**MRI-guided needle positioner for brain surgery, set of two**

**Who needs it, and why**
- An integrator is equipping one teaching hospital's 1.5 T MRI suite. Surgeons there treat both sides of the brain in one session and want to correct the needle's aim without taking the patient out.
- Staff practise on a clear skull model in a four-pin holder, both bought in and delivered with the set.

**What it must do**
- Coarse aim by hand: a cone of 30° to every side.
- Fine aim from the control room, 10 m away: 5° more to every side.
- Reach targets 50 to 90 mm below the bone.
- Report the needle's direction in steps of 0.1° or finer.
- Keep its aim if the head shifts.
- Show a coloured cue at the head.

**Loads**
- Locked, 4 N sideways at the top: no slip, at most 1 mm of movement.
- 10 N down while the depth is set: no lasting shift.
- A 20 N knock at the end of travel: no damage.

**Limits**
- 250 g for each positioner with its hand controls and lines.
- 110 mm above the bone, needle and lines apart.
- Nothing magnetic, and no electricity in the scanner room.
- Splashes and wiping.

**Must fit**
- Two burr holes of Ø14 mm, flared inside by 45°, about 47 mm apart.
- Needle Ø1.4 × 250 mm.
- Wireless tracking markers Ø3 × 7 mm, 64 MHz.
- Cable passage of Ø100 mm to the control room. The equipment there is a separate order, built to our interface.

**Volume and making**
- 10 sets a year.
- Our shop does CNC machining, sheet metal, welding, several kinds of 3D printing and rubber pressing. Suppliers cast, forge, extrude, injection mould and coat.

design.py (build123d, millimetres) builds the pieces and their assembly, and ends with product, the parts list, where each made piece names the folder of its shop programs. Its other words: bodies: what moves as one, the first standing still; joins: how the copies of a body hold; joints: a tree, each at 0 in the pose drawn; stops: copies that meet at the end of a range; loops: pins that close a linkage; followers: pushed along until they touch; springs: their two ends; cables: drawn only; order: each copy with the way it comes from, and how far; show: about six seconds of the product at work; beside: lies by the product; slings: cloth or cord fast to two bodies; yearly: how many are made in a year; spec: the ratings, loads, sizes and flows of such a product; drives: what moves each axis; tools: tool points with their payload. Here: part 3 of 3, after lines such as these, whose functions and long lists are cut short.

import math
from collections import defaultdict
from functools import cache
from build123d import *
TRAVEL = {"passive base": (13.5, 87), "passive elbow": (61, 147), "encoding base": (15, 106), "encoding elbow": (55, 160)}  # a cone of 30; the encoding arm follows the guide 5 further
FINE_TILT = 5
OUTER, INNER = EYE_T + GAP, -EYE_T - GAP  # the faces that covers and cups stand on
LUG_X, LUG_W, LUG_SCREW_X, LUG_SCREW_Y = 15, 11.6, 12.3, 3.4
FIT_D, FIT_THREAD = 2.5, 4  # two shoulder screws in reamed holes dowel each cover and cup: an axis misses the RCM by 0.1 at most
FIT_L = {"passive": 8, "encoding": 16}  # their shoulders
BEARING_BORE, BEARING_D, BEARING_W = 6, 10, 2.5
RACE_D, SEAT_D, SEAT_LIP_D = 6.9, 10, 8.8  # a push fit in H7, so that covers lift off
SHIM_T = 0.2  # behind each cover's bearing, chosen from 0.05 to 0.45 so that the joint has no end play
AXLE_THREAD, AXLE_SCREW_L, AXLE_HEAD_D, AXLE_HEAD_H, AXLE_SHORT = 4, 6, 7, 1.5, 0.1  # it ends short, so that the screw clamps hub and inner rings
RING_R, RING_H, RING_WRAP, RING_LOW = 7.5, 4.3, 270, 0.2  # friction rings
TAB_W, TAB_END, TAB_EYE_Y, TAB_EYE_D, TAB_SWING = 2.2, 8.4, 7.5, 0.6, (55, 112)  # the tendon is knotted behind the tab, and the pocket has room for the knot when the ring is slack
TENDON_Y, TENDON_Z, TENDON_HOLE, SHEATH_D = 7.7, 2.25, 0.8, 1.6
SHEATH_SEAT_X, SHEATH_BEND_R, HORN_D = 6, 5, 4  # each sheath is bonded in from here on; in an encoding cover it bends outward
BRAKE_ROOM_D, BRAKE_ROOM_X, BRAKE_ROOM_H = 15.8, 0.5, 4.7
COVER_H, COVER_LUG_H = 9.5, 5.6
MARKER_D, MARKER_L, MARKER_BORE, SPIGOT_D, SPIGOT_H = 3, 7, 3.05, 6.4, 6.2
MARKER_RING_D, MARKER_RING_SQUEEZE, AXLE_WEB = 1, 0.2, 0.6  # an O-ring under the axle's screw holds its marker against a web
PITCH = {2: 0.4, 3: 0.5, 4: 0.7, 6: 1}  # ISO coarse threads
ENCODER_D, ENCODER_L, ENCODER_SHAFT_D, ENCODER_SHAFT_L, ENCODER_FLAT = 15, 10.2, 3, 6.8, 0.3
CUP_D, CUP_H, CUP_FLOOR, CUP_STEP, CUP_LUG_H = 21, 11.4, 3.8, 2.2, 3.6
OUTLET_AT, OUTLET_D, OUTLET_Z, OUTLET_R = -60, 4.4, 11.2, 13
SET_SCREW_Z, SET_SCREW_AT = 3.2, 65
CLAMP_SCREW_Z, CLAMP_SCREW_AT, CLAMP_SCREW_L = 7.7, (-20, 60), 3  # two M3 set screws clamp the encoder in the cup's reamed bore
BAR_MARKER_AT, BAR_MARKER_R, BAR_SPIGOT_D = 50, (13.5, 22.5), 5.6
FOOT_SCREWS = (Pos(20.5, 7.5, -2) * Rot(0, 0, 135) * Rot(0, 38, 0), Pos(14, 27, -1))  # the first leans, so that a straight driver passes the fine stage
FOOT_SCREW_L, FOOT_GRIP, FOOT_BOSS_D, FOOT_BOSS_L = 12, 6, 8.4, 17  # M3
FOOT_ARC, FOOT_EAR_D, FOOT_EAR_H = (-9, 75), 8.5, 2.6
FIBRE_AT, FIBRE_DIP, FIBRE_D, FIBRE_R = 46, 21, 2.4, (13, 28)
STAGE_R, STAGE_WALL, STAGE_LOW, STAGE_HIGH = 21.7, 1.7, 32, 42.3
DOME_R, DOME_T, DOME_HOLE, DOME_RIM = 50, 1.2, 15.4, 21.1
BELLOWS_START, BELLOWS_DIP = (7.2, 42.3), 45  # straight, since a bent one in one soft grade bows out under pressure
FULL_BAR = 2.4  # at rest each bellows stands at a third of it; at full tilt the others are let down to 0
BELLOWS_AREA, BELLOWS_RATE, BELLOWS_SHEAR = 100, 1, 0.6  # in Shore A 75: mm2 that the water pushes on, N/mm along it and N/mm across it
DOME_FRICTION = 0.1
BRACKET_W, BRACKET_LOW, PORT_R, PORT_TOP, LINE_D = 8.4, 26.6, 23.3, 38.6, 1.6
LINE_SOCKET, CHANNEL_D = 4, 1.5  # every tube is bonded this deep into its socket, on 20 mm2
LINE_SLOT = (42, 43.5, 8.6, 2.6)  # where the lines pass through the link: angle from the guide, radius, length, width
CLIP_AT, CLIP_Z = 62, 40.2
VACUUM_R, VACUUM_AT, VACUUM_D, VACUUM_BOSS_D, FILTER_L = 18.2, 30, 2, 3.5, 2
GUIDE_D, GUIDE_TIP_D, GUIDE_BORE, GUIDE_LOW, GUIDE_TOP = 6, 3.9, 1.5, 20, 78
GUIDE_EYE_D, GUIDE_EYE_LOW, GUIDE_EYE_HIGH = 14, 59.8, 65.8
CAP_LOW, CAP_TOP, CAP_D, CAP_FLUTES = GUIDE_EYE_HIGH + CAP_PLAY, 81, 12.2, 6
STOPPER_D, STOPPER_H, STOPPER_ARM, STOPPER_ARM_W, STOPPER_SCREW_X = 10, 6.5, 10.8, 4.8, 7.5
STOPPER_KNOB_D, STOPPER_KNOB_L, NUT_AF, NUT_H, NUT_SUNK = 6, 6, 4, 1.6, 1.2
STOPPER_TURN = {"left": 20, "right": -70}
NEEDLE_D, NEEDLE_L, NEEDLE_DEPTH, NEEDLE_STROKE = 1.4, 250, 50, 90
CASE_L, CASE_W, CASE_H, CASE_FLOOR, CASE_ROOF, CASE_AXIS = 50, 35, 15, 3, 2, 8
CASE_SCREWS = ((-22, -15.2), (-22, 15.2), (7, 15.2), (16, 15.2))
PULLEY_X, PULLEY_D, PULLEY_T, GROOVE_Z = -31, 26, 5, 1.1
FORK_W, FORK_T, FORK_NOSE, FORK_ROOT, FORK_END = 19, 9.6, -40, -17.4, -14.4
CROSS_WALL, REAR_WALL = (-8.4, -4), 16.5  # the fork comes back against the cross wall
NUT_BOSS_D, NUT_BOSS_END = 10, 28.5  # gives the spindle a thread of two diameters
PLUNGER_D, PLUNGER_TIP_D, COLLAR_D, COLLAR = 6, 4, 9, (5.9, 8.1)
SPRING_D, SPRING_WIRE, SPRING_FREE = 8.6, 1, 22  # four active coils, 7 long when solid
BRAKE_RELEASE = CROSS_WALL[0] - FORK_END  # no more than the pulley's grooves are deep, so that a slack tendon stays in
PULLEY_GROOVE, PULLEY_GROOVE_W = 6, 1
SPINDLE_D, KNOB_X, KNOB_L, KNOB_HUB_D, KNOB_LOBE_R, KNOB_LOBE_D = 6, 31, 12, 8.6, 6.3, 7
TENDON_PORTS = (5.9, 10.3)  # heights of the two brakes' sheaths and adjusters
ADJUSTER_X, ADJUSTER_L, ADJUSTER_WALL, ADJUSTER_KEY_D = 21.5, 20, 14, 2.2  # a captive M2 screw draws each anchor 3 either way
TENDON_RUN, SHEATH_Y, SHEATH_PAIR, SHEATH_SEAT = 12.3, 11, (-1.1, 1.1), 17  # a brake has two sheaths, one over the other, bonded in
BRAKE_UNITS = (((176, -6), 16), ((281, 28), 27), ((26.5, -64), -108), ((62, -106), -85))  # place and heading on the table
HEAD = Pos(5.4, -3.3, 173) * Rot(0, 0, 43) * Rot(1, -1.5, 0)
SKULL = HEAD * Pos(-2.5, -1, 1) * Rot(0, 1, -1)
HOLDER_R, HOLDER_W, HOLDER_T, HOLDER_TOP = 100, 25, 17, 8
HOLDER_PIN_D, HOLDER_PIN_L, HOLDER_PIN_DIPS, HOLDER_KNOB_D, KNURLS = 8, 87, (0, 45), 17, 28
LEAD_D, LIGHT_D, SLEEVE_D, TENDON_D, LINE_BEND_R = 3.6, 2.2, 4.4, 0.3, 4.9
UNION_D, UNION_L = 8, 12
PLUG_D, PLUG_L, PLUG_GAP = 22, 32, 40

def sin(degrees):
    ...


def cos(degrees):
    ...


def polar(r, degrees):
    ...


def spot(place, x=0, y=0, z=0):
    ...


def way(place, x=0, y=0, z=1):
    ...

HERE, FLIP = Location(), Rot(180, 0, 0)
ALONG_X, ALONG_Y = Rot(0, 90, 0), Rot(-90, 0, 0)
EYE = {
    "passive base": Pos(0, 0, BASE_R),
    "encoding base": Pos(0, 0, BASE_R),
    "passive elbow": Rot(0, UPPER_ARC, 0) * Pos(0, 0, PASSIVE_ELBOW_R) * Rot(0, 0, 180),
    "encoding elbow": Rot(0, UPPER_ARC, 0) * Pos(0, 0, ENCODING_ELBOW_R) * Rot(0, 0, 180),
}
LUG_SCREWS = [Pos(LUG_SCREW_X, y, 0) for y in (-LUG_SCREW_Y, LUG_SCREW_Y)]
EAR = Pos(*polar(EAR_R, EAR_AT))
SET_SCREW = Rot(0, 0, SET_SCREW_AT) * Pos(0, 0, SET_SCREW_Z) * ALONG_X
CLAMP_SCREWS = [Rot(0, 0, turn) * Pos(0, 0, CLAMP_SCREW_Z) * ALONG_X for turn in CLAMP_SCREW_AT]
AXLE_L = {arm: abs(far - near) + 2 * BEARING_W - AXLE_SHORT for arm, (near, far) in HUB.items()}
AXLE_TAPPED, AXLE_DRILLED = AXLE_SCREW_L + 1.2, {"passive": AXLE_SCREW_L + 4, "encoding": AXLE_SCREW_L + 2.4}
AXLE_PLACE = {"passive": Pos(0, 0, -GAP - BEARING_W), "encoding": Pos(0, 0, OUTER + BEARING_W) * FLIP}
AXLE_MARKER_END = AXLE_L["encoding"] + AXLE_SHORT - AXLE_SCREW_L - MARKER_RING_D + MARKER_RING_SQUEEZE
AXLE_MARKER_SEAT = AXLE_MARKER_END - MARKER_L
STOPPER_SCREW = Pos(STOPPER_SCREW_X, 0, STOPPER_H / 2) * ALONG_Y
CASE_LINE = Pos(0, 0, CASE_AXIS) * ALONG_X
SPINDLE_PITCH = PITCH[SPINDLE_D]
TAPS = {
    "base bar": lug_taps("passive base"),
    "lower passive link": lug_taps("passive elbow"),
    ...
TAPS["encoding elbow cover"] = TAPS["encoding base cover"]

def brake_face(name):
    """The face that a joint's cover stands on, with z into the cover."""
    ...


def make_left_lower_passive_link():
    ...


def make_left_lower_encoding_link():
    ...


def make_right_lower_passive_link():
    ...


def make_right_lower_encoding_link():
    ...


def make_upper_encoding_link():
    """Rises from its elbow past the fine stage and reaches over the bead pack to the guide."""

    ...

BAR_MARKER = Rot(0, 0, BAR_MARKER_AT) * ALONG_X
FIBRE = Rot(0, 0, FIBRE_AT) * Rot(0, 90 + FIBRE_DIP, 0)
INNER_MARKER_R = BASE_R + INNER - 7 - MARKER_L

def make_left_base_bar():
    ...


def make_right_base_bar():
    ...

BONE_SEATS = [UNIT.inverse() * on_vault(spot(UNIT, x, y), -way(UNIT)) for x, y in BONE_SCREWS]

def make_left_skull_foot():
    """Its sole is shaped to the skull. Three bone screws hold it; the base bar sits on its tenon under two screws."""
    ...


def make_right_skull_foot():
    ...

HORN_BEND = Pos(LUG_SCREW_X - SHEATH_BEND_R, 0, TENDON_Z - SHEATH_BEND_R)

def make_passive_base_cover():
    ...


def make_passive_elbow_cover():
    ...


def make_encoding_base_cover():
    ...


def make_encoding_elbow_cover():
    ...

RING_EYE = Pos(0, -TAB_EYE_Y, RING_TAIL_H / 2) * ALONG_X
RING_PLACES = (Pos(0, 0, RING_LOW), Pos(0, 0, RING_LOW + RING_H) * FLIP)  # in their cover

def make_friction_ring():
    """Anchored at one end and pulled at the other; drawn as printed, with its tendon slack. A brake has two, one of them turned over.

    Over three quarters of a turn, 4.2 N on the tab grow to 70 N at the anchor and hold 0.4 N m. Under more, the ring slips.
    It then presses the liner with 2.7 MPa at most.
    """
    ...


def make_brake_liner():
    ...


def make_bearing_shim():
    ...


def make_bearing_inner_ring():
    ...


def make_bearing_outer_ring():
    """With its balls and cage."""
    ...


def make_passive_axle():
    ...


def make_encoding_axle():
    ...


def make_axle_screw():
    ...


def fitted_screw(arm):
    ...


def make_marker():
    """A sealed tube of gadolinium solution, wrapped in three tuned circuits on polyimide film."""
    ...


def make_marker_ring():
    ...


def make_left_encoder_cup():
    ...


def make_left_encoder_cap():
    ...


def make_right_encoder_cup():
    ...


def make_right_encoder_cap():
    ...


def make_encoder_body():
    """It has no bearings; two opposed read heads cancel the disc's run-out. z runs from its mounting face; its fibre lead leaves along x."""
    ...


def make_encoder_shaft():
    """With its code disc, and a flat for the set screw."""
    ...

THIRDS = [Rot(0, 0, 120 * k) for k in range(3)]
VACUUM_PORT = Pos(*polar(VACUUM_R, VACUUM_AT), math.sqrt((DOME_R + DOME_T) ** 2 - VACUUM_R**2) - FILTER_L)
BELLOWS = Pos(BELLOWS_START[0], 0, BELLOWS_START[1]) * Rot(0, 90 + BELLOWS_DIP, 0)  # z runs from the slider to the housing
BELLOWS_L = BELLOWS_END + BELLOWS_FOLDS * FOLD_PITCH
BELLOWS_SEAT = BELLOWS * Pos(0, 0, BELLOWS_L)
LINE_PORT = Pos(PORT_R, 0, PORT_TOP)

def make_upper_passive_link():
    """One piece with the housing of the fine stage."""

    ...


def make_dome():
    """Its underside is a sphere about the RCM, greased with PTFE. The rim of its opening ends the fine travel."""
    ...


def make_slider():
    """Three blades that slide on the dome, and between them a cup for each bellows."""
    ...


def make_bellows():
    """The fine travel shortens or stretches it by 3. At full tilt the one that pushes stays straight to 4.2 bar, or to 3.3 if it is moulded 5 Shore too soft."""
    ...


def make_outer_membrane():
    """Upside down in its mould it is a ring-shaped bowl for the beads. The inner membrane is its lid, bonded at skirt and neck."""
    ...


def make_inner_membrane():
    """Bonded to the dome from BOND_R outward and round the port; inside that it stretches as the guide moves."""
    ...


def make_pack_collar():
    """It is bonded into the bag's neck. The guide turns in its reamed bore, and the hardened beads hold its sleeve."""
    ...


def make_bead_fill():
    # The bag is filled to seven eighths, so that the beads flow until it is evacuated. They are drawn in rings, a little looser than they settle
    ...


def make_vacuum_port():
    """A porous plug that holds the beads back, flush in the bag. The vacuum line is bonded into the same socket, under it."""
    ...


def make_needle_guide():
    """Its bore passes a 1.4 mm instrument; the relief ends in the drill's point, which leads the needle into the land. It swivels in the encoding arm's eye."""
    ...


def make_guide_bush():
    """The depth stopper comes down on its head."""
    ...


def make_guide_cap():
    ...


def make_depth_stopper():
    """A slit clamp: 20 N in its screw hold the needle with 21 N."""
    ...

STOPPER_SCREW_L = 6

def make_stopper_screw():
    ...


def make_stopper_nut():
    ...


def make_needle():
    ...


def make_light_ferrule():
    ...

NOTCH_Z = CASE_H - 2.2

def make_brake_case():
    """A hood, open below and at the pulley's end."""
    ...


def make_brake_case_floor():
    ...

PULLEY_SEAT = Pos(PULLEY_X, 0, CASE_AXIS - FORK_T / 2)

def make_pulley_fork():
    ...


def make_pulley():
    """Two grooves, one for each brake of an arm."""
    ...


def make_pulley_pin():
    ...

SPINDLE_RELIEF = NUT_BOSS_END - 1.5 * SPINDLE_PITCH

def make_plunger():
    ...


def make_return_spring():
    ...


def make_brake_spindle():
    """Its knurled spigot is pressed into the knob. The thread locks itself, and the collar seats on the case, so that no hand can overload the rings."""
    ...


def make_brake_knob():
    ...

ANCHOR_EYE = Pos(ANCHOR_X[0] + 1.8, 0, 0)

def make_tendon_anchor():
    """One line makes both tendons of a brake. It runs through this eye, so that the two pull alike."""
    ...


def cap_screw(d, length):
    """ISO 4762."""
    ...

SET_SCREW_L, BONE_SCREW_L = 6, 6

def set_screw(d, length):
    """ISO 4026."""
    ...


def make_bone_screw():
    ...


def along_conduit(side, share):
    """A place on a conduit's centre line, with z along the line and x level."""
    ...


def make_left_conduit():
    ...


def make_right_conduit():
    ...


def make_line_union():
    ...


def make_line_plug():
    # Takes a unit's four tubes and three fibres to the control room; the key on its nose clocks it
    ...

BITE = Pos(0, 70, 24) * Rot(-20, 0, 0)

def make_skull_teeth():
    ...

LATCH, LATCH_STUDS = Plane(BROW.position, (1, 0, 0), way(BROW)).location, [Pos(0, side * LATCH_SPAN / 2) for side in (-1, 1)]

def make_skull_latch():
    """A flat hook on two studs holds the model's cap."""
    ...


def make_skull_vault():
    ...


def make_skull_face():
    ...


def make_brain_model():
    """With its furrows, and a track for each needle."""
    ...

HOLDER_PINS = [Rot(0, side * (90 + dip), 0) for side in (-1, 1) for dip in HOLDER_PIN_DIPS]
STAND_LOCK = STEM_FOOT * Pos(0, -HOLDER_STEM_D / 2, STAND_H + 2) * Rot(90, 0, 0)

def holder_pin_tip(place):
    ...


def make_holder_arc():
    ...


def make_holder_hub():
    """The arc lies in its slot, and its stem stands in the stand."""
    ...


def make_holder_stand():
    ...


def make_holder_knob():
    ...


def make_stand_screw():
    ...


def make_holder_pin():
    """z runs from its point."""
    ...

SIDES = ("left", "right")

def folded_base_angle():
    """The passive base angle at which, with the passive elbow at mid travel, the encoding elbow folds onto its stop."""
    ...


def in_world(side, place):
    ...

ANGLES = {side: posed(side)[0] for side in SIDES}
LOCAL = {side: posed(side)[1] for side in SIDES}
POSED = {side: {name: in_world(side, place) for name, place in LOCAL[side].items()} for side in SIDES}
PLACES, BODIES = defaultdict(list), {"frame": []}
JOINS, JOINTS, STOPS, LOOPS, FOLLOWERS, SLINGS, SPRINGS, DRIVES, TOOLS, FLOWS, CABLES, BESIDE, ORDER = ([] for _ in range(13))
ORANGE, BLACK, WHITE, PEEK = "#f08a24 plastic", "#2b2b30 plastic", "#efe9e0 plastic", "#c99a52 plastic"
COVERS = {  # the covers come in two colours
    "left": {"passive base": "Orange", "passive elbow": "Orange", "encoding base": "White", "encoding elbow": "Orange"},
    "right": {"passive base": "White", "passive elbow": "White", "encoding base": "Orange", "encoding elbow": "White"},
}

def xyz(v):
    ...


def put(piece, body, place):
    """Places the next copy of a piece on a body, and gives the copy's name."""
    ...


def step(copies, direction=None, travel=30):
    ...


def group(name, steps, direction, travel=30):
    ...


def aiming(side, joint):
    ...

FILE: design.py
def arm_joint(side, name, fixed_body, fixed_link, body, link):
    """One joint with its bearings, brake and encoder. Gives the steps on the loose link, and those that close the joint."""
    place, arm, encoding, hand = LOCAL[side][name], name.split()[0], name.startswith("encoding"), side.capitalize()
    at = lambda offset: in_world(side, place * offset)
    out, cover = way(at(HERE)), brake_face(name)
    lid = COVERS[side][name] + " " + name + " cover"

    def bearing(offset):
        rings = [put("Bearing inner ring", body, at(offset)), put("Bearing outer ring", fixed_body, at(offset))]
        return step(rings, brake_out, 20)

    cover_copy, brake_out, beyond_brake = put(lid, fixed_body, at(cover)), way(at(cover)), cover * Pos(0, 0, BRAKE_ROOM_H)
    eye = POSED[side][("lower " if name.endswith("base") else "upper ") + arm] * EYE[name]
    liner, shim = put("Brake liner", body, eye * cover * Pos(0, 0, RING_LOW)), put("Bearing shim", fixed_body, at(beyond_brake * Pos(0, 0, BEARING_W)))
    rings = [put("Friction ring", fixed_body, at(cover * ring)) for ring in RING_PLACES]
    if side == "right" and name.endswith("base"):
        eye *= Rot(0, 0, -2 * SET_SCREW_AT)
    shaft = put(arm.capitalize() + " axle", body, eye * AXLE_PLACE[arm])
    JOINS.extend([[liner, link, "glue"], *[[one, cover_copy, "glue"] for one in (shim, *rings)]])
    loose = group(f"{side} {name} axle", [step(shaft), bearing(AXLE_PLACE[arm])], -brake_out, 20)
    brake = [step(liner, brake_out, 10), bearing(beyond_brake)]
    if name == "encoding base":
        brake.append(step(put("Marker", body, eye * AXLE_PLACE[arm] * Pos(0, 0, AXLE_MARKER_SEAT)), brake_out, 14))
        brake.append(step(put("Marker ring", body, eye * AXLE_PLACE[arm] * Pos(0, 0, AXLE_MARKER_END + (MARKER_RING_D - MARKER_RING_SQUEEZE) / 2)), brake_out, 8))
    brake.append(step(put("Axle screw", body, at(beyond_brake * Pos(0, 0, BEARING_W))), brake_out, 10))
    # Tendons and sheaths are fitted to cover and rings on the bench
    closing = group(f"{side} {name} cover", [step(cover_copy), *[step(one, -brake_out, 10) for one in (shim, *rings[::-1])]], brake_out, 10)
    if name == "encoding base":
        closing[-1] = {"put": closing[-1]["put"], "path": [xyz(brake_out * (COVER_H - 0.6)), xyz(way(POSED[side]["base"]) * 24)]}
    if name.endswith("base"):
        marker = put("Marker", fixed_body, at(cover * Pos(0, 0, COVER_H)))
        JOINS.append([marker, cover_copy, "glue"])
        closing.append(step(marker, brake_out, 8))
    if encoding:
        cup_at = Pos(0, 0, OUTER)
        cup, cap = put(hand + " encoder cup", fixed_body, at(cup_at)), put(hand + " encoder cap", fixed_body, at(cup_at))
        encoder = [put("Encoder body", fixed_body, at(cup_at * Pos(0, 0, CUP_FLOOR) * Rot(0, 0, OUTLET_AT))), put("Encoder shaft", body, eye * cup_at * Pos(0, 0, CUP_FLOOR))]
        closing = brake + closing
        closing += [step(cup, out, 10), step([put("Long joint screw", fixed_body, at(screw * Pos(0, 0, OUTER + CUP_LUG_H))) for screw in LUG_SCREWS], out), step(encoder, out, 22)]
        closing += [step(put("Clamp screw", fixed_body, at(cup_at * screw * Pos(0, 0, ENCODER_D / 2 + CLAMP_SCREW_L))), way(at(cup_at * screw)), 6) for screw in CLAMP_SCREWS]
        closing.append(step(put("Set screw", body, eye * SET_SCREW * Pos(0, 0, ENCODER_SHAFT_D / 2 - ENCODER_FLAT + SET_SCREW_L)), way(eye * SET_SCREW), 12))
        closing += [step(cap, out, 10), step(put("Cap screw", fixed_body, at(cup_at * EAR * Pos(0, 0, CUP_H - CUP_STEP + 2))), out, 12)]
    else:
        loose += brake
        closing.append(step([put("Joint screw", fixed_body, at(screw * Pos(0, 0, OUTER + COVER_LUG_H))) for screw in LUG_SCREWS], out, 15))
    travel, stops = [limit - ANGLES[side][name] for limit in TRAVEL[name]], [[link, fixed_link]] * 2
    if name == "passive base":
        # The loop couples the joints: at mid elbow the encoding elbow's stop comes first, and with the elbow past 107 this joint goes on to its own at 13.5
        travel[0], stops[0] = folded_base_angle() - ANGLES[side][name], [BODIES[f"{side} {part} encoding link"][0] for part in ("upper", "lower")]
    JOINTS.append({"name": f"{side} {name}", "type": "hinge", "on": fixed_body, "moves": body, "at": xyz(at(HERE).position), "axis": xyz(out if side == "left" else -out),
                   "range": [round(angle, 2) for angle in travel], "holds_by": [rings[0], liner], "after": aiming(side, name)})
    STOPS.extend({"joint": f"{side} {name}", "at": round(angle, 2), "between": pair} for angle, pair in zip(travel, stops))
    return loose, closing, out


def fine_stage(side, housing):
    """The bellows, slider, dome and bead pack in their housing."""
    stage, upper, moving = POSED[side]["guide"], side + " upper passive link", side + " guide"
    up, colour = way(stage), "Orange" if side == "left" else "Red"
    slider, bellows = put("Slider", moving, stage), [put("Bellows", body, stage * third * BELLOWS) for third, body in zip(THIRDS, (upper, upper, side + " fine"))]
    dome = put("Dome", upper, stage)
    inner, beads, outer, collar = (put(piece, moving, stage) for piece in ("Inner membrane", "Bead fill", colour + " membrane", "Pack collar"))
    port = put("Vacuum port", upper, stage * VACUUM_PORT)
    # The pack is bonded with RTV silicone adhesive, on primed resin
    JOINS.extend([one, other, "glue"] for one, other in ((dome, housing), (port, dome), (inner, dome), (outer, inner), (collar, inner)))
    JOINS.extend([one, housing, "snap"] for one in bellows if one in BODIES[upper])
    SPRINGS.extend({"copy": one, "from": [upper, xyz(spot(stage * third * BELLOWS_SEAT))], "to": [moving, xyz(spot(stage * third * BELLOWS))]} for one, third in zip(bellows, THIRDS))
    lid = group(side + " dome", [step(dome), step(port, up), step(inner, up)], -up)
    steps = [*[step(one, -way(stage * third * BELLOWS), 6) for one, third in zip(bellows, THIRDS)], step(slider, up)]
    steps += group(side + " bead pack", [step(outer), step(beads, -up), *lid, step(collar, up)], up)
    return steps, slider, bellows, dome, [inner, outer]

def fine_torque(bar, tilt=0):
    """N m about the RCM in the weakest direction, with one bellows at this pressure, one at half of it and one at 0.

    Stretching and shearing all three, and the dome's friction, are taken off. At full tilt the membranes take 0.1 of what is left;
    the rest, 2.7 N at the collar, moves the beads and the encoding arm.
    """
    push, end = bar / 10 * BELLOWS_AREA, BELLOWS.position
    lever = end.cross(way(BELLOWS)).length
    bending = 1.5 * sin(tilt) * (BELLOWS_RATE * lever**2 + BELLOWS_SHEAR * (end.length**2 - lever**2 + end.Z**2))
    friction = DOME_FRICTION * 1.5 * push * sin(BELLOWS_DIP) * DOME_R
    return round((push * lever * sin(120) - bending - friction) / 1000, 2)


def positioner(side):
    at, hand = POSED[side], side.capitalize()
    base_at = lambda place: in_world(side, place)
    base = put(hand + " base bar", "frame", at["base"])
    body = {name: f"{side} {name} link" for name in ("lower passive", "upper passive", "lower encoding", "upper encoding")}
    link = {name: put((f"{hand} {name}" if name.startswith("lower") else name.capitalize()) + " link", body[name], at[name]) for name in body}
    steps = [step(base)]
    for place in (ALONG_X * Pos(0, 0, INNER_MARKER_R + MARKER_L) * FLIP, BAR_MARKER * Pos(0, 0, BAR_MARKER_R[0] + MARKER_L) * FLIP, BAR_MARKER * Pos(0, 0, BAR_MARKER_R[1])):
        marker = put("Marker", "frame", base_at(place))
        JOINS.append([marker, base, "glue"])
        steps.append(step(marker, way(base_at(place)), 9))
    stage_steps, slider, bellows, dome, pack = fine_stage(side, link["upper passive"])
    loose, closing, out = {}, {}, {}
    for name, carrier, swings in (("passive base", None, "lower passive"), ("encoding base", None, "lower encoding"), ("passive elbow", "lower passive", "upper passive"), ("encoding elbow", "lower encoding", "upper encoding")):
        loose[name], closing[name], out[name] = arm_joint(side, name, body.get(carrier, "frame"), link.get(carrier, base), body[swings], link[swings])
    for name, swings, more in (("passive base", "lower passive", []), ("passive elbow", "upper passive", stage_steps), ("encoding base", "lower encoding", [*group(body["upper encoding"], [step(link["upper encoding"]), *loose["encoding elbow"]], out["encoding elbow"], 14), *closing["encoding elbow"]])):
        aside, fitting = group(body[swings], [step(link[swings]), *loose[name], *more], out[name], 14)
        if name == "encoding base":  # this arm goes on beside the bead pack, and is then swung over it
            fitting["turn"] = {"at": xyz(at[name].position), "axis": xyz(out[name]), "angle": 15 if side == "left" else -15}
        steps += [aside, fitting, *closing[name]]

    stage, moving, instrument, rcm = at["guide"], side + " guide", side + " instrument", xyz(at["base"].position)
    up = way(stage)
    guide, bush, cap = put("Needle guide", moving, stage), put("Guide bush", moving, stage), put("Guide cap", side + " cap", stage)
    JOINS.extend([[guide, slider, "glue"], [bush, guide, "glue"]])
    SLINGS.extend([soft, body["upper passive"], moving] for soft in pack)
    steps += [step(guide, up, 55), step(cap, up, 14), step(bush, up, 12)]
    # The bellows press the slider on to the dome's sphere about the RCM, and keep it from turning.
    for axis, carrier, moves, about in (("tilt", body["upper passive"], side + " fine", way(stage, 0, 1, 0)), ("lean", side + " fine", moving, way(stage, 1, 0, 0))):
        JOINTS.append({"name": f"{side} fine {axis}", "type": "hinge", "on": carrier, "moves": moves, "at": rcm, "axis": xyz(about), "range": [-FINE_TILT, FINE_TILT],
                       "after": {side + " insertion": NEEDLE_STROKE, side + " passive base": 0, side + " passive elbow": 0}})
    JOINTS.append({"name": side + " cap", "type": "hinge", "on": moving, "moves": side + " cap", "at": xyz(spot(stage, z=(CAP_LOW + GUIDE_TOP) / 2)), "axis": xyz(up)})
    LOOPS.append({"between": [body["upper encoding"], moving], "at": xyz(spot(stage, z=(GUIDE_EYE_LOW + GUIDE_EYE_HIGH) / 2)), "axis": xyz(up)})
    DRIVES.extend({"joint": f"{side} fine {axis}", "by": [one, slider], "rated": fine_torque(FULL_BAR, FINE_TILT), "peak": fine_torque(FULL_BAR), "speed": 20} for axis, one in zip(("tilt", "lean"), bellows))
    # Each circuit is a dead end, so it is pumped down through its line and then flooded with degassed water
    FLOWS.extend({"of": "water", "bar": FULL_BAR, "in": xyz(spot(stage * third * LINE_PORT, z=-1)), "out": xyz(spot(stage * third * BELLOWS, z=BELLOWS_L / 2)), "bore": 1} for third in THIRDS)
    TOOLS.append({"on": guide, "at": xyz(spot(stage, z=CAP_TOP)), "payload_kg": 0.01})

    stopper_at = at["upper encoding"] * Pos(0, 0, CAP_TOP) * Rot(0, 0, STOPPER_TURN[side])
    needle, stopper = put("Needle", instrument, stage * Pos(0, 0, -NEEDLE_DEPTH)), put("Depth stopper", instrument, stopper_at)
    across = stopper_at * STOPPER_SCREW
    screw, nut = put("Stopper screw", instrument, across * Pos(0, 0, STOPPER_ARM_W / 2)), put("Stopper nut", instrument, across * Pos(0, 0, NUT_SUNK - STOPPER_ARM_W / 2) * FLIP)
    JOINS.append([stopper, needle, "clamp"])
    JOINTS.append({"name": side + " insertion", "type": "slide", "on": moving, "moves": instrument, "at": xyz(spot(stage, z=CAP_TOP)), "axis": xyz(up), "range": [0, NEEDLE_STROKE], "comes_out": True, "holds_by": "hand"})
    STOPS.append({"joint": side + " insertion", "at": 0, "between": [stopper, bush]})

    foot, ferrule = put(hand + " skull foot", "frame", at["base"]), put("Light ferrule", "frame", base_at(FIBRE))
    JOINS.append([ferrule, foot, "glue"])
    ORDER.extend(group(side + " foot", [step(foot), step(ferrule, way(base_at(FIBRE)), 25)], way(base_at(BONE_SEATS[1]))))
    ORDER.extend(step(put("Bone screw", "frame", base_at(seat * Pos(0, 0, FOOT_EAR_H))), way(base_at(seat)), 25) for seat in BONE_SEATS)
    ORDER.extend(group(side + " positioner", steps, way(at["base"]), 60))
    ORDER.extend(step(put("Base screw", "frame", base_at(screw)), way(base_at(screw)), 20) for screw in FOOT_SCREWS)
    ORDER.extend(group(instrument, [step(needle), step(stopper, up, 110), step(nut, -way(across), 5), step(screw, way(across), 10)], up, CAP_TOP + NEEDLE_DEPTH + 5))


def brake_unit(number, place):
    """The knob pushes the pulley out, and the pulley pulls the tendons of one arm. The spring brings it back."""
    name, line, back, up = f"brake {number}", place * CASE_LINE, way(place, 1, 0, 0), way(place)
    case, floor = put("Brake case", "frame", place), put("Brake case floor", "frame", place)
    fork, plunger = put("Pulley fork", name + " carriage", place), put("Plunger", name + " carriage", line)
    axle, pulley = put("Pulley pin", name + " carriage", place * PULLEY_SEAT), put("Pulley", name + " pulley", place * Pos(PULLEY_X, 0, CASE_AXIS))
    spring = put("Return spring", "frame", line * Pos(0, 0, CROSS_WALL[1]))
    spindle, knob = put("Brake spindle", name + " knob", line), put("Brake knob", name + " knob", line)
    anchors = [put("Tendon anchor", "frame", place * Pos(0, -TENDON_RUN, z)) for z in TENDON_PORTS]
    adjusters = [put("Wire adjuster", "frame", place * Pos(ADJUSTER_X, -TENDON_RUN, z) * ALONG_X) for z in TENDON_PORTS]
    screws = [put("Case screw", "frame", place * Pos(x, y, NOTCH_Z)) for x, y in CASE_SCREWS]
    JOINS.extend([[plunger, fork, "glue"], [axle, fork, "press"], [spindle, knob, "press"]])
    turns = [-360 * math.ceil(NUT_BOSS_END - COLLAR[1]) / SPINDLE_PITCH, 0]
    JOINTS.extend([  # the unit is picked up to turn its knob, whose lobes reach below its floor
        {"name": name + " knob", "type": "screw", "on": "frame", "moves": name + " knob", "at": xyz(spot(line, z=REAR_WALL)), "axis": xyz(-back), "pitch": SPINDLE_PITCH, "range": turns, "comes_out": True, "lifted": True},
        {"name": name + " carriage", "type": "slide", "on": "frame", "moves": name + " carriage", "at": xyz(spot(line, z=FORK_END)), "axis": xyz(-back), "range": [-BRAKE_RELEASE, 0.4]},
        {"name": name + " pulley", "type": "hinge", "on": name + " carriage", "moves": name + " pulley", "at": xyz(spot(place, PULLEY_X, 0, CASE_AXIS)), "axis": xyz(up)},
    ])
    STOPS.extend([{"joint": name + " knob", "at": 0, "between": [spindle, case]}, {"joint": name + " carriage", "at": -BRAKE_RELEASE, "between": [fork, case]}])
    FOLLOWERS.append({"joint": name + " carriage", "between": [plunger, spindle], "toward": -1})
    SPRINGS.append({"copy": spring, "from": ["frame", xyz(spot(line, z=CROSS_WALL[1]))], "to": [name + " carriage", xyz(spot(line, z=COLLAR[0]))]})
    carriage = [step(plunger), step(spring, -back), step(fork, -back, 10), step(pulley, -back), step(axle, -up, 12)]
    trims = [entry for k in (1, 0) for entry in group(f"{name} anchor {k + 1}", [step(anchors[k]), step(adjusters[k], back, 15)], -up, 15)]
    steps = [step(case), *group(name + " carriage", carriage, -up, 15), *trims, step(floor, -up, 10), step(screws, up, 15), *group(name + " knob", [step(spindle), step(knob, back, 12)], back, 20)]
    ORDER.extend(group(name, steps, up))
    BESIDE.append(floor)


ORDER.append(step([put("Holder stand", "frame", HERE), put("Holder hub", "frame", HEAD), put("Holder arc", "frame", HEAD)]))
ORDER.append(step(put("Stand screw", "frame", STAND_LOCK), way(STAND_LOCK), 10))
ORDER.append(step([put("Skull vault", "frame", SKULL), put("Skull latch", "frame", SKULL * LATCH), put("Skull face", "frame", SKULL), put("Skull teeth", "frame", SKULL * BITE), put("Brain model", "frame", SKULL)], way(HEAD), 160))
for place in HOLDER_PINS:
    ORDER.append(step([put(piece, "frame", HEAD * place * Pos(0, 0, holder_pin_tip(place))) for piece in ("Holder pin", "Holder knob")], way(HEAD * place), 70))
for side in SIDES:
    positioner(side)
BRAKE_PLACES = [Pos(*centre) * Rot(0, 0, heading) for centre, heading in BRAKE_UNITS]
for number, place in enumerate(BRAKE_PLACES, 1):
    brake_unit(number, place)


# ---------------------------------------------------------------- lines, leads and Bowden cables
TAN, BLACK_LINE = "#d8a860 plastic", "black rubber"
LOOP_RUNS = {  # the free loop of each hydraulic line; the vacuum line follows the last
    "left": (((-12, -85, 183), (-24, -84, 177), (-38, -85, 168), (-46, -88, 150), (-43, -90, 132), (-25, -89, 117), (1, -82, 118), (26, -76, 128), (45, -73, 127)),
             ((-14, -88, 179), (-28, -90, 162), (-45, -94, 145), (-58, -100, 126), (-61, -107, 106), (-46, -108, 89), (-14, -96, 89), (18, -77, 105), (34, -71, 117)),
             ((-15, -92, 181), (-12, -103, 169), (2, -98, 153), (22, -82, 136), (39, -68, 125))),
    "right": (((84, 6, 184), (92, 14, 165), (106, 6, 144), (104, -14, 125)),
              ((86, 8, 186), (96, 17, 166), (111, 8, 143), (106, -17, 124)),
              ((88, 7, 189), (100, 15, 168), (114, 4, 145), (106, -20, 123))),
}
LEAD_RUNS = {  # from each encoder, each encoding brake and the cue light to the conduit; an elbow's lead is 145 long or more, and its farthest pose takes 134
    "left": {"encoding base": ((66, -77, 146), (64, -71, 134)), "encoding elbow": ((10, -131, 186), (22, -104, 161), (31, -104, 152), (47, -96, 140), (52, -76, 126)),
             "encoding base brake": ((72, -83, 152), (68, -79, 142), (64, -75, 132)), "encoding elbow brake": ((25, -126, 162), (23, -99, 153), (25, -89, 147), (35, -77, 134), (45, -72, 126)),
             "light": ((31, -92, 160), (43, -77, 141))},
    "right": {"encoding base": ((70, -66, 143), (77, -48, 130), (81, -35, 123)), "encoding elbow": ((127, -3, 152), (131, -2, 135), (130, -21, 126), (118, -35, 128), (101, -39, 121)),
              "encoding base brake": ((84, -79, 149), (86, -69, 143), (88, -47, 131)), "encoding elbow brake": ((135, -27, 147), (133, -34, 134), (121, -41, 124), (101, -42, 119)),
              "light": ((91, -38, 156), (99, -35, 132))},
}
SLEEVE_RUNS = {  # the braided sleeve of each passive brake, to its brake unit
    "left": {"passive base": ((-13, -75, 153), (-25, -77, 126), (-45, -81, 98), (-70, -86, 77), (-111, -104, 56), (-142, -140, 30), (-134, -182, 12), (-90, -195, 5), (-25, -190, 3.5), (12, -145, 5)),
             "passive elbow": ((-30, -68, 221), (-52, -74, 212), (-88, -90, 193), (-115, -108, 173), (-140, -132, 149), (-156, -161, 121), (-152, -205, 62), (-105, -228, 12), (-30, -203, 8), (11, -148, 10))},
    "right": {"passive base": ((84, 16, 160), (96, 45, 128), (128, 105, 80), (190, 178, 22), (280, 192, 4), (352, 140, 4), (358, 92, 4)),
              "passive elbow": ((62, 27, 214), (72, 60, 207), (112, 122, 160), (185, 188, 42), (280, 200, 7), (358, 144, 6), (361, 90, 9))},
}
# A brake unit pulls each of its four tendons, of braided polyethylene, with up to 20 N. In the longest sheath, of PEEK lined with PTFE, 870 degrees of bends at a friction of 0.08 leave 6 N.
# With the knob seated, each adjuster is set so that its joint slips at 0.4 N m.
SHEATH_RUNS = {  # the encoding brakes' sheaths, from the end of the conduit to their brake unit
    "left": ((146, 220, 5), (105, 236, 2), (20, 200, 1), (-80, 105, 1), (-153, 33, 1), (-242, -49, 1), (-240, -170, 1), (-120, -255, 1), (30, -240, 2), (80, -180, 4)),
    "right": ((116, 168, 14), (166, 182, 24), (240, 180, 9), (310, 150, 2), (318, 92, 2), (283, 56, 3), (248, 37, 5)),
}
BRAKE_OF = {("right", "encoding"): 1, ("right", "passive"): 2, ("left", "passive"): 3, ("left", "encoding"): 4}
CONDUIT_LAY = {  # radius and angle of each line in the conduit
    "line 0": (4.8, -20), "line 1": (4.8, 60), "line 2": (4.8, 140), "vacuum": (4.9, 188), "light": (4.8, 214),
    "encoding base": (4.3, 252), "encoding elbow": (0.8, 184),
    "encoding base brake 0": (5.3, 282), "encoding base brake 1": (5.9, 298), "encoding elbow brake 0": (3.8, 293), "encoding elbow brake 1": (2.2, 304),
}
UNIONS = [along_conduit("left", 0) * Rot(0, 0, angle) * Pos(r, 0, 0) * Rot(0, -15, 0) * Pos(0, 0, -UNION_L + 1) for r, angle in list(CONDUIT_LAY.values())[:3]]


def fast(body, place, x=0, y=0, z=0, heading=None):
    """A point of a cable that is fast to a body, and the way it runs there if something guides it."""
    return body, spot(place, x, y, z), heading and way(place, *heading)


def free(run, lift=0):
    return [("frame", Vector(point) + (0, 0, lift), None) for point in run]


def smoothed(points):
    """Where nothing guides a cable, it runs along the arc through its neighbouring points."""
    spots = [point for _, point, _ in points]
    chords = [b - a for a, b in zip(spots, spots[1:])]
    arcs = [chords[0], *[a / a.dot(a) + b / b.dot(b) for a, b in zip(chords, chords[1:])], chords[-1]]
    return [(body, point, heading or arc.normalized()) for (body, point, heading), arc in zip(points, arcs)]


def cable(d, finish, points):
    CABLES.append({"d": d, "finish": finish, "through": [[body, [round(c, 2) for c in point], [round(c, 3) for c in heading]] for body, point, heading in smoothed(points)]})


def lines(side):
    def on(link, x, y, z, heading=None):
        """As fast, in the left-hand frame of a link or a joint."""
        body = {"guide": "upper passive", "lower passive": "lower passive", "passive elbow": "lower passive", "encoding elbow": "lower encoding"}.get(link)
        place, flip = POSED[side][link], 1 if side == "left" else -1
        return fast(f"{side} {body} link" if body else "frame", place, x, flip * y, z, heading and (heading[0], flip * heading[1], heading[2]))

    def conduit_way(name, to_plug=True):
        x, y = polar(*CONDUIT_LAY[name])
        run = [fast("frame", along_conduit(side, k / 12), x, y, 0, (0, 0, 1)) for k in range(13)]
        if side == "right" or not name.startswith("line"):
            run.insert(0, fast("frame", along_conduit(side, 0), 1.2 * x, 1.2 * y, -12))
        return run + [fast("frame", plug, x, y, 0, (0, 0, 1))] * to_plug

    def seat(arm, joint, offset=0):
        place, z = BRAKE_PLACES[BRAKE_OF[side, arm] - 1], TENDON_PORTS[joint.endswith("elbow")] + offset
        return [fast("frame", place, x, SHEATH_Y, z, (-1, 0, 0)) for x in (CASE_L + 2, SHEATH_SEAT)]

    end = along_conduit(side, 1)
    ahead = Vector(way(end).X, way(end).Y, 0).normalized()
    plug = Plane(Vector(end.position.X, end.position.Y, PLUG_D / 2) + ahead * PLUG_GAP, ahead.cross(Vector(0, 0, 1)), ahead).location
    hose = put(side.capitalize() + " conduit", "frame", HERE)
    ORDER.extend([step(hose, Vector(0, 1, 0), 300), step(put("Line plug", "frame", plug), Vector(0, 0, 1))])
    BESIDE.append(hose)

    lean, r, _, _ = LINE_SLOT
    inward, up = (-sin(lean), 0, -cos(lean)), (0, 0, 1)
    down_the_arm = lambda k: [on("lower passive", rise * sin(angle), y, rise * cos(angle)) for angle, y, rise in ((33 - 2.2 * k, 0.5 - 1.4 * k, 35), (14 - k, 15 - 0.4 * k, 37.5 - 1.7 * k))]
    for line, (k, loop) in enumerate(zip((0, -1, 1), LOOP_RUNS[side])):
        port = polar(PORT_R, 120 * k)
        run = [on("guide", *port, PORT_TOP - LINE_SOCKET, up), on("guide", *port, PORT_TOP, up)]
        if k:
            along = (sin(CLIP_AT), -k * cos(CLIP_AT), 0)
            clip = Vector(*polar(PORT_R - 0.4, k * CLIP_AT), CLIP_Z)
            aside = (sin(120), -k * cos(120), 0)
            over = Vector(*port, PORT_TOP + LINE_BEND_R) + Vector(aside) * LINE_BEND_R
            run += [on("guide", *over, aside), *[on("guide", *(clip + Vector(along) * s), along) for s in (-2.5, 2.5)], on("guide", 27, k * 12, 43.5), on("guide", 32.5, k * 5.5, 40)]
        else:
            run += [on("guide", PORT_R + LINE_BEND_R, 0, PORT_TOP + LINE_BEND_R, (1, 0, 0)), on("guide", PORT_R + 2 * LINE_BEND_R, 0, PORT_TOP, (0, 0, -1))]
        run += [on("guide", (r + s) * sin(lean), k * 1.8, (r + s) * cos(lean), inward) for s in (1.5 if k else 4.1, -3)] + down_the_arm(k) + free(loop)
        if side == "left":
            run += [fast("frame", UNIONS[line], z=z, heading=up) for z in (-UNION_L / 2, UNION_L / 2)]
            ORDER.append(step(put("Line union", "frame", UNIONS[line]), Vector(0, -1, 0) if line < 2 else Vector(-1, 0, 0), 15))
        cable(LINE_D, BLACK_LINE, run + conduit_way(f"line {line}"))
    # Both units have the same dome, covers and rings, so these are not mirrored
    hand = 1 if side == "left" else -1
    port, levels = polar(VACUUM_R, hand * VACUUM_AT), [spot(ring * RING_EYE).Z for ring in RING_PLACES][::hand]
    run = [on("guide", *port, z, (0, 0, -1)) for z in (VACUUM_PORT.position.Z, STAGE_LOW)]
    if side == "right":  # it crosses under the first bellows' bracket
        run.append(on("guide", port[0] + 1, 0, BRACKET_LOW - 2 * VACUUM_D, (0, 1, 0)))
    cable(VACUUM_D, BLACK_LINE, run + down_the_arm(2.1) + free(LOOP_RUNS[side][-1], -2) + conduit_way("vacuum"))

    ferrule = fast("frame", in_world(side, FIBRE), z=FIBRE_R[1], heading=up)
    cable(LIGHT_D, BLACK_LINE, [ferrule, *free(LEAD_RUNS[side]["light"]), *conduit_way("light")])
    for joint in ("encoding base", "encoding elbow"):
        lead = on(joint, *polar(OUTLET_R, OUTLET_AT), OUTER + OUTLET_Z, (*polar(1, OUTLET_AT), 0))
        cable(LEAD_D, BLACK_LINE, [lead, *free(LEAD_RUNS[side][joint]), *conduit_way(joint)])
        sleeve = smoothed([*free(LEAD_RUNS[side][joint + " brake"]), conduit_way(joint + " brake 0")[0]])
        cable(SLEEVE_D, BLACK_LINE, sleeve)
        for k, (y, level) in enumerate(zip((TENDON_Y, -TENDON_Y), levels)):
            bend = [on(joint, x, y, INNER - TENDON_Z, (1, 0, 0)) for x in (SHEATH_SEAT_X, HORN_BEND.position.X)] + [on(joint, LUG_SCREW_X, y, z, up) for z in (INNER - HORN_BEND.position.Z, 0 if (side, joint) == ("left", "encoding elbow") else OUTER + CUP_LUG_H)]
            table = free(SHEATH_RUNS[side], (SHEATH_D + 0.1) * (k + 2 * joint.endswith("elbow")))
            cable(SHEATH_D, TAN, [*bend, *sleeve[:-1], *conduit_way(f"{joint} brake {k}", False), *table, *seat("encoding", joint, SHEATH_PAIR[k])])
            cable(TENDON_D, WHITE, [on(joint, TAB_W / 2, math.copysign(TAB_EYE_Y, y), INNER - level), bend[0]])
    for joint, run in SLEEVE_RUNS[side].items():
        starts = [[on(joint, x, y, OUTER + TENDON_Z, (1, 0, 0)) for x in (SHEATH_SEAT_X, LUG_X + 1)] for y in (-TENDON_Y, TENDON_Y)]
        sleeve = smoothed(free(run) + seat("passive", joint))
        cable(SLEEVE_D, BLACK_LINE, sleeve[:-2])
        for start, y, level, offset in zip(starts, (-TENDON_Y, TENDON_Y), levels, SHEATH_PAIR):
            cable(SHEATH_D, TAN, start + sleeve[:-2] + seat("passive", joint, offset))
            cable(TENDON_D, WHITE, [on(joint, TAB_W / 2, math.copysign(TAB_EYE_Y, y), OUTER + level), start[0]])


def brake_tendons(number, place):
    """From each sheath round the pulley to an anchor. A brake's two tendons share a groove."""
    r, carriage = PULLEY_D / 2 - PULLEY_GROOVE + TENDON_D / 2, f"brake {number} carriage"
    for z, groove in zip(TENDON_PORTS, (-GROOVE_Z, GROOVE_Z)):
        for offset in SHEATH_PAIR:
            level = place * Pos(PULLEY_X, 0, CASE_AXIS + groove + offset / 5)
            wrap = [fast(carriage, level * Rot(0, 0, turn), r, heading=(0, 1, 0)) for turn in range(90, 271, 45)]
            enters, leaves = (fast(carriage, level, *polar(PULLEY_D / 2, turn)) for turn in (40, -40))
            inlet = [fast("frame", place, x, SHEATH_Y, z + offset, (-1, 0, 0)) for x in (SHEATH_SEAT, ADJUSTER_WALL)]
            cable(TENDON_D, WHITE, [*inlet, enters, *wrap, leaves, fast("frame", place, ANCHOR_EYE.position.X, -TENDON_RUN, z + offset, (1, 0, 0))])


for side in SIDES:
    lines(side)
for number, place in enumerate(BRAKE_PLACES, 1):
    brake_tendons(number, place)


def copies(name, piece):
    return [place * piece for place in PLACES[name]]


if __name__ == "__main__":
    assembly = Compound(children=[
        *copies("Holder stand", make_holder_stand()),  # Holder stand
        *copies("Holder hub", make_holder_hub()),  # Holder hub
        *copies("Holder arc", make_holder_arc()),  # Holder arc
        *copies("Stand screw", make_stand_screw()),  # Stand screw
        *copies("Skull vault", make_skull_vault()),  # Skull vault
        *copies("Skull latch", make_skull_latch()),  # Skull latch
        *copies("Skull face", make_skull_face()),  # Skull face
        *copies("Skull teeth", make_skull_teeth()),  # Skull teeth
        *copies("Brain model", make_brain_model()),  # Brain model
        *copies("Holder pin", make_holder_pin()),  # Holder pin
        *copies("Holder knob", make_holder_knob()),  # Holder knob
        *copies("Left base bar", make_left_base_bar()),  # Left base bar
        *copies("Left lower passive link", make_left_lower_passive_link()),  # Left lower passive link
        *copies("Upper passive link", make_upper_passive_link()),  # Upper passive link
        *copies("Left lower encoding link", make_left_lower_encoding_link()),  # Left lower encoding link
        *copies("Upper encoding link", make_upper_encoding_link()),  # Upper encoding link
        *copies("Marker", make_marker()),  # Marker
        *copies("Marker ring", make_marker_ring()),  # Marker ring
        *copies("Slider", make_slider()),  # Slider
        *copies("Bellows", make_bellows()),  # Bellows
        *copies("Dome", make_dome()),  # Dome
        *copies("Inner membrane", make_inner_membrane()),  # Inner membrane
        *copies("Bead fill", make_bead_fill()),  # Bead fill
        *copies("Orange membrane", make_outer_membrane()),  # Orange membrane
        *copies("Pack collar", make_pack_collar()),  # Pack collar
        *copies("Vacuum port", make_vacuum_port()),  # Vacuum port
        *copies("Orange passive base cover", make_passive_base_cover()),  # Orange passive base cover
        *copies("Brake liner", make_brake_liner()),  # Brake liner
        *copies("Friction ring", make_friction_ring()),  # Friction ring
        *copies("Bearing shim", make_bearing_shim()),  # Bearing shim
        *copies("Bearing inner ring", make_bearing_inner_ring()),  # Bearing inner ring
        *copies("Bearing outer ring", make_bearing_outer_ring()),  # Bearing outer ring
        *copies("Passive axle", make_passive_axle()),  # Passive axle
        *copies("Encoding axle", make_encoding_axle()),  # Encoding axle
        *copies("Axle screw", make_axle_screw()),  # Axle screw
        *copies("Joint screw", fitted_screw("passive")),  # Joint screw
        *copies("White encoding base cover", make_encoding_base_cover()),  # White encoding base cover
        *copies("Left encoder cup", make_left_encoder_cup()),  # Left encoder cup
        *copies("Left encoder cap", make_left_encoder_cap()),  # Left encoder cap
        *copies("Encoder body", make_encoder_body()),  # Encoder body
        *copies("Encoder shaft", make_encoder_shaft()),  # Encoder shaft
        *copies("Set screw", set_screw(2, SET_SCREW_L)),  # Set screw
        *copies("Long joint screw", fitted_screw("encoding")),  # Long joint screw
        *copies("Clamp screw", set_screw(3, CLAMP_SCREW_L)),  # Clamp screw
        *copies("Cap screw", cap_screw(2, 6)),  # Cap screw
        *copies("Orange passive elbow cover", make_passive_elbow_cover()),  # Orange passive elbow cover
        *copies("Orange encoding elbow cover", make_encoding_elbow_cover()),  # Orange encoding elbow cover
        *copies("Needle guide", make_needle_guide()),  # Needle guide
        *copies("Guide bush", make_guide_bush()),  # Guide bush
        *copies("Guide cap", make_guide_cap()),  # Guide cap
        *copies("Needle", make_needle()),  # Needle
        *copies("Depth stopper", make_depth_stopper()),  # Depth stopper
        *copies("Stopper screw", make_stopper_screw()),  # Stopper screw
        *copies("Stopper nut", make_stopper_nut()),  # Stopper nut
        *copies("Left skull foot", make_left_skull_foot()),  # Left skull foot
        *copies("Light ferrule", make_light_ferrule()),  # Light ferrule
        *copies("Bone screw", make_bone_screw()),  # Bone screw
        *copies("Base screw", cap_screw(3, FOOT_SCREW_L)),  # Base screw
        *copies("Right base bar", make_right_base_bar()),  # Right base bar
        *copies("Right lower passive link", make_right_lower_passive_link()),  # Right lower passive link
        *copies("Right lower encoding link", make_right_lower_encoding_link()),  # Right lower encoding link
        *copies("Red membrane", make_outer_membrane()),  # Red membrane
        *copies("White passive base cover", make_passive_base_cover()),  # White passive base cover
        *copies("Orange encoding base cover", make_encoding_base_cover()),  # Orange encoding base cover
        *copies("Right encoder cup", make_right_encoder_cup()),  # Right encoder cup
        *copies("Right encoder cap", make_right_encoder_cap()),  # Right encoder cap
        *copies("White passive elbow cover", make_passive_elbow_cover()),  # White passive elbow cover
        *copies("White encoding elbow cover", make_encoding_elbow_cover()),  # White encoding elbow cover
        *copies("Right skull foot", make_right_skull_foot()),  # Right skull foot
        *copies("Brake case", make_brake_case()),  # Brake case
        *copies("Brake case floor", make_brake_case_floor()),  # Brake case floor
        *copies("Pulley fork", make_pulley_fork()),  # Pulley fork
        *copies("Plunger", make_plunger()),  # Plunger
        *copies("Pulley pin", make_pulley_pin()),  # Pulley pin
        *copies("Pulley", make_pulley()),  # Pulley
        *copies("Return spring", make_return_spring()),  # Return spring
        *copies("Brake spindle", make_brake_spindle()),  # Brake spindle
        *copies("Brake knob", make_brake_knob()),  # Brake knob
        *copies("Tendon anchor", make_tendon_anchor()),  # Tendon anchor
        *copies("Wire adjuster", cap_screw(2, ADJUSTER_L)),  # Wire adjuster
        *copies("Case screw", cap_screw(2, 12)),  # Case screw
        *copies("Left conduit", make_left_conduit()),  # Left conduit
        *copies("Line plug", make_line_plug()),  # Line plug
        *copies("Line union", make_line_union()),  # Line union
        *copies("Right conduit", make_right_conduit()),  # Right conduit
    ])


def made(name, material, finish, **more):
    folder = name.lower().removeprefix("orange ").removeprefix("white ").replace(" ", "_")
    return {name: {"folder": folder, "material": material, "finish": finish} | more}


def printed(finish, *names, material="resin"):
    pieces = {}
    for name in names:
        kind, flip = name.lower(), -1 if name.startswith("Right") else 1
        for prefix in ("left ", "right ", "orange ", "white "):
            kind = kind.removeprefix(prefix)
        ends = lambda place, *zs: [(point.X, flip * point.Y, point.Z) for point in (spot(place, z=z) for z in zs)]
        pieces |= made(name, material, finish, threads=[thread(False, d, PITCH[d], *ends(place, mouth, end)) for place, d, mouth, end, _ in TAPS.get(kind, [])])
    return pieces


def both_hands(*names):
    return [f"{side.capitalize()} {name}" for side in SIDES for name in names]


def thread(male, d, pitch, start, end):
    return {"male": male, "d": d, "pitch": pitch, "from": xyz(start), "to": xyz(end)}


def peek_screw(standard, grams):
    return {"bought": standard, "material": "PEEK", "finish": PEEK, "grams": grams}

def axle_thread(arm):
    return thread(False, AXLE_THREAD, PITCH[AXLE_THREAD], (0, 0, AXLE_L[arm]), (0, 0, AXLE_L[arm] - AXLE_TAPPED))


def shoulder_screw(arm, grams):
    return peek_screw(f"PEEK precision shoulder screw {FIT_D} x {FIT_L[arm]}, M2", grams) | {"threads": [thread(True, 2, PITCH[2], (0, 0, -FIT_L[arm]), (0, 0, -FIT_L[arm] - FIT_THREAD))]}


def equipment(name, material, finish, grams, **more):
    return {"bought": name, "material": material, "finish": finish, "grams": grams} | more


def aim(left, right, insertion, tilt=0, lean=0):
    joints = ("passive base", "passive elbow", "fine tilt", "fine lean", "insertion")
    return {f"{side} {joint}": value for side, arm in zip(SIDES, (left, right)) for joint, value in zip(joints, (*arm, tilt, lean, insertion))}


def knobs(travel, only=""):
    return {f"brake {number} knob": 360 * travel / SPINDLE_PITCH for (_, arm), number in BRAKE_OF.items() if only in arm}


STILL, WITHDRAWN = (0, 0), 75
BEARING = {"bought": "ceramic ball bearing MR106, 6 x 10 x 2.5, zirconia", "material": "ceramic", "finish": "#f4f1e8 plastic"}
ENCODER = {"bought": "MR-safe fibre-optic absolute kit encoder without bearings, 13 bit, 15 mm, 3 mm shaft", "material": "plastic", "finish": BLACK}
SKULL_MODEL, HOLDER, HOLDER_PIN = "clear anatomical skull model with brain", "four-pin skull holder", "skull holder pin M8 with knurled knob"
product = {
    "name": "MRI-guided stereotactic needle positioner, bilateral set",
    "yearly": 10,
    "pieces": {
        **printed(ORANGE, *both_hands("base bar", "skull foot", "lower passive link"), "Upper passive link", "Guide cap", "Slider"),
        **printed(BLACK, *both_hands("lower encoding link", "encoder cup", "encoder cap"), "Upper encoding link"),
        **printed(ORANGE, *["Orange " + joint + " cover" for joint in TRAVEL]),
        **printed(WHITE, *["White " + joint + " cover" for joint in TRAVEL]),
        **printed(WHITE, "Dome", "Pack collar"),
        **printed(WHITE, "Depth stopper", "Brake case", "Brake case floor", "Pulley fork", "Pulley", "Plunger", "Brake knob", "Tendon anchor", material="PA12"),
        **made("Friction ring", "resin", WHITE),
        **made("Bellows", "silicone", "black rubber"),
        **made("Brake liner", "rubber NBR", "black rubber"),  # Shore A 95
        # Shore 00-50, so that the bellows can stretch them
        **made("Inner membrane", "silicone", "#f5a050 rubber"),
        **made("Orange membrane", "silicone", "#f5a050 rubber", folder="outer_membrane"),
        **made("Red membrane", "silicone", "#e8392f rubber", folder="outer_membrane"),
        **made("Needle guide", "PEEK", PEEK),  # roughened and plasma-treated where it is bonded
        **made("Guide bush", "ABS", ORANGE),
        **made("Brake spindle", "acetal (POM)", WHITE, threads=[thread(True, SPINDLE_D, SPINDLE_PITCH, (0, 0, COLLAR[1]), (0, 0, SPINDLE_RELIEF))]),
        **made("Passive axle", "acetal (POM)", WHITE, threads=[axle_thread("passive")]),
        **made("Encoding axle", "acetal (POM)", WHITE, threads=[axle_thread("encoding")]),
        **made("Pulley pin", "acetal (POM)", WHITE),
        "Bearing inner ring": BEARING | {"grams": 0.14},
        "Bearing outer ring": BEARING | {"grams": 0.36},
        "Bearing shim": equipment(f"polyester shim washer {SEAT_LIP_D} x {SEAT_D - 0.1} x {SHIM_T}", "PET", WHITE, 0.005),
        "Marker ring": equipment(f"O-ring {MARKER_RING_D} x {MARKER_RING_D}, EPDM", "rubber EPDM", "black rubber", 0.006),
        "Encoder body": ENCODER | {"grams": 3.5},
        "Encoder shaft": ENCODER | {"grams": 0.5},
        "Axle screw": peek_screw("PEEK extra low head screw M4 x 6", 0.16) | {"threads": [thread(True, AXLE_THREAD, PITCH[AXLE_THREAD], (0, 0, 0), (0, 0, -AXLE_SCREW_L))]},
        "Joint screw": shoulder_screw("passive", 0.1),
        "Long joint screw": shoulder_screw("encoding", 0.15),
        "Cap screw": peek_screw("ISO4762 M2x6", 0.05),
        "Case screw": peek_screw("ISO4762 M2x12", 0.08),
        "Base screw": peek_screw("ISO4762 M3x12", 0.19),
        "Set screw": peek_screw("ISO4026 M2x6", 0.02),
        "Clamp screw": peek_screw("ISO4026 M3x3", 0.02),
        "Wire adjuster": peek_screw("ISO4762 M2x20", 0.11),
        "Bone screw": {"bought": "titanium cranial bone screw 2 x 6, self-tapping", "material": "titanium grade 2", "finish": "titanium", "grams": 0.14, "threads": [thread(True, 2, -0.75, (0, 0, 0), (0, 0, -BONE_SCREW_L))]},
        "Stopper screw": equipment("nylon thumb screw M2 x 6", "PA6", WHITE, 0.2, threads=[thread(True, 2, 0.4, (0, 0, 0), (0, 0, -STOPPER_SCREW_L))]),
        "Stopper nut": equipment("ISO4032 M2", "PA6", WHITE, 0.02),
        "Return spring": {"bought": f"PEEK compression spring {SPRING_D} x {SPRING_WIRE}, free length {SPRING_FREE}", "material": "PEEK", "finish": PEEK, "grams": 0.2},
        "Marker": {"bought": "wireless MR tracking marker 3 x 7, tuned to 64 MHz", "material": "glass", "finish": "#d9a21b plastic", "grams": 0.08},
        "Bead fill": {"bought": "PVC beads 2 mm, loose fill", "material": "PVC", "finish": WHITE, "grams": 4.2},
        "Vacuum port": {"bought": "porous filter plug 2 x 2", "material": "PVC", "finish": WHITE, "grams": 0.02},
        "Light ferrule": {"bought": "plastic optical fibre ferrule 2.4 x 15", "material": "acrylic", "finish": BLACK, "grams": 0.1},
        "Needle": {"bought": "MR-safe carbon needle 1.4 x 250", "material": "carbon fibre", "finish": "black plastic", "grams": 0.6},
        **{name: equipment("corrugated conduit, 17 mm", "PA6", "#a9a69f plastic", 12, flexible=True) for name in both_hands("conduit")},
        # Each union hangs on the two lengths of line that it joins
        "Line union": equipment("push-in union for 1.6 mm tube", "acetal (POM)", WHITE, 0.7),
        "Line plug": equipment("MR-safe multi-coupling plug, 4 tubes and 3 fibres", "PEEK", "#a9a69f plastic", 12),
        "Skull vault": equipment(SKULL_MODEL, "acrylic", "clear", 230),
        "Skull latch": equipment(SKULL_MODEL, "brass C260", "chrome", 0.9),
        "Skull face": equipment(SKULL_MODEL, "acrylic", "clear", 190, prop=True),
        "Skull teeth": equipment(SKULL_MODEL, "acrylic", "#e6cf7a plastic", 12, prop=True),
        "Brain model": equipment(SKULL_MODEL, "PVC", "#f0a559 plastic", 300, prop=True),
        # Two clamps, not drawn, hold the holder's narrow bar to a level table, for a skull model only; in surgery the patient's head is clamped to the scanner's table
        "Holder stand": equipment(HOLDER, "aluminium 6061-T6", "aluminium", 260, threads=[thread(False, 5, 0.8, STAND_LOCK.position, spot(STAND_LOCK, z=6.5))]),
        "Holder hub": equipment(HOLDER, "aluminium 6061-T6", "aluminium", 115),
        "Stand screw": equipment("knurled thumb screw M5 x 7", "aluminium 6061-T6", "aluminium", 6, threads=[thread(True, 5, 0.8, (0, 0, 7), (0, 0, 0))]),
        "Holder arc": equipment(HOLDER, "aluminium 6061-T6", "aluminium", 395, threads=[thread(False, HOLDER_PIN_D, 1.25, spot(place, z=HOLDER_R - 7), spot(place, z=HOLDER_R + HOLDER_W + 1)) for place in HOLDER_PINS]),
        "Holder pin": equipment(HOLDER_PIN, "brass C360", "brass", 28, threads=[thread(True, HOLDER_PIN_D, 1.25, (0, 0, 19), (0, 0, HOLDER_PIN_L - 6)), thread(True, 6, 1, (0, 0, HOLDER_PIN_L - 6), (0, 0, HOLDER_PIN_L))]),
        "Holder knob": equipment(HOLDER_PIN, "aluminium 6061-T6", "aluminium", 5, threads=[thread(False, 6, 1, (0, 0, HOLDER_PIN_L - 6), (0, 0, HOLDER_PIN_L))]),
    },
    "bodies": BODIES,
    "joins": JOINS,
    "joints": JOINTS,
    "stops": STOPS,
    "loops": LOOPS,
    "followers": FOLLOWERS,
    "slings": SLINGS,
    "springs": SPRINGS,
    "drives": DRIVES,
    "tools": TOOLS,
    # Nothing on the robot is electric, so that it may stay in the scanner. Each unit's plug goes to a cabinet in the control room:
    #   water, 0 to 0.24 MPa, from three motor-driven master cylinders, each with a relief valve at 0.28 MPa -> three lines of 1.6 mm -> one bellows each
    #   vacuum, -0.08 MPa, from a pump and a holding valve -> one line of 2 mm -> the bead pack
    #   two optical encoder readers -> two fibre leads of 3.6 mm -> the base and the elbow encoder
    #   a red, purple or green LED -> one fibre of 2.2 mm -> the ferrule in the foot
    # The cabinet's stop button cuts the cylinders' motors. Each brake unit pulls the two Bowden cables of one arm by hand.
    "cables": CABLES,
    "order": ORDER,
    "beside": BESIDE,
    "spec": {
        "grams": 2 * 204 + 1140,  # two units of 204 g, and an estimate for the holder and the cranium that carry them
        "flows": FLOWS,
        "loads": [
            *[{"on": "Guide cap-1", "newtons": 4, "way": xyz(way(POSED["left"]["guide"], *across))} for across in ((1, 0, 0), (0, 1, 0))],
            *[{"joint": "left " + joint, "newton_metres": 1.4} for joint in TRAVEL],
            {"on": "Guide bush-1", "newtons": 10, "way": xyz(-way(POSED["left"]["guide"]))},  # the stopper pressed home by a thumb alone; the arms give while it is
        ],
        "work": [{"drive": "brake 1 knob", "by": "finger", "out": "brake 1 carriage", "travel": BRAKE_RELEASE, "newtons": 160}],
    },
    "show": [
        {"move": aim(STILL, STILL, WITHDRAWN) | knobs(-BRAKE_RELEASE), "seconds": 0.8},
        {"move": aim((-28, 18), (-32, 40), WITHDRAWN), "seconds": 1},
        {"move": aim((-14, -28), (-20, -4), WITHDRAWN), "seconds": 1},
        {"move": aim(STILL, STILL, WITHDRAWN), "seconds": 0.8},
        {"move": aim(STILL, STILL, WITHDRAWN, tilt=4.5) | knobs(0, "passive"), "seconds": 0.6},
        {"move": aim(STILL, STILL, WITHDRAWN, lean=-4.5), "seconds": 0.5},
        {"move": aim(STILL, STILL, WITHDRAWN), "seconds": 0.4},
        {"move": aim(STILL, STILL, WITHDRAWN) | knobs(0), "seconds": 0.4},
        {"move": aim(STILL, STILL, 0), "seconds": 0.9},
    ],
}
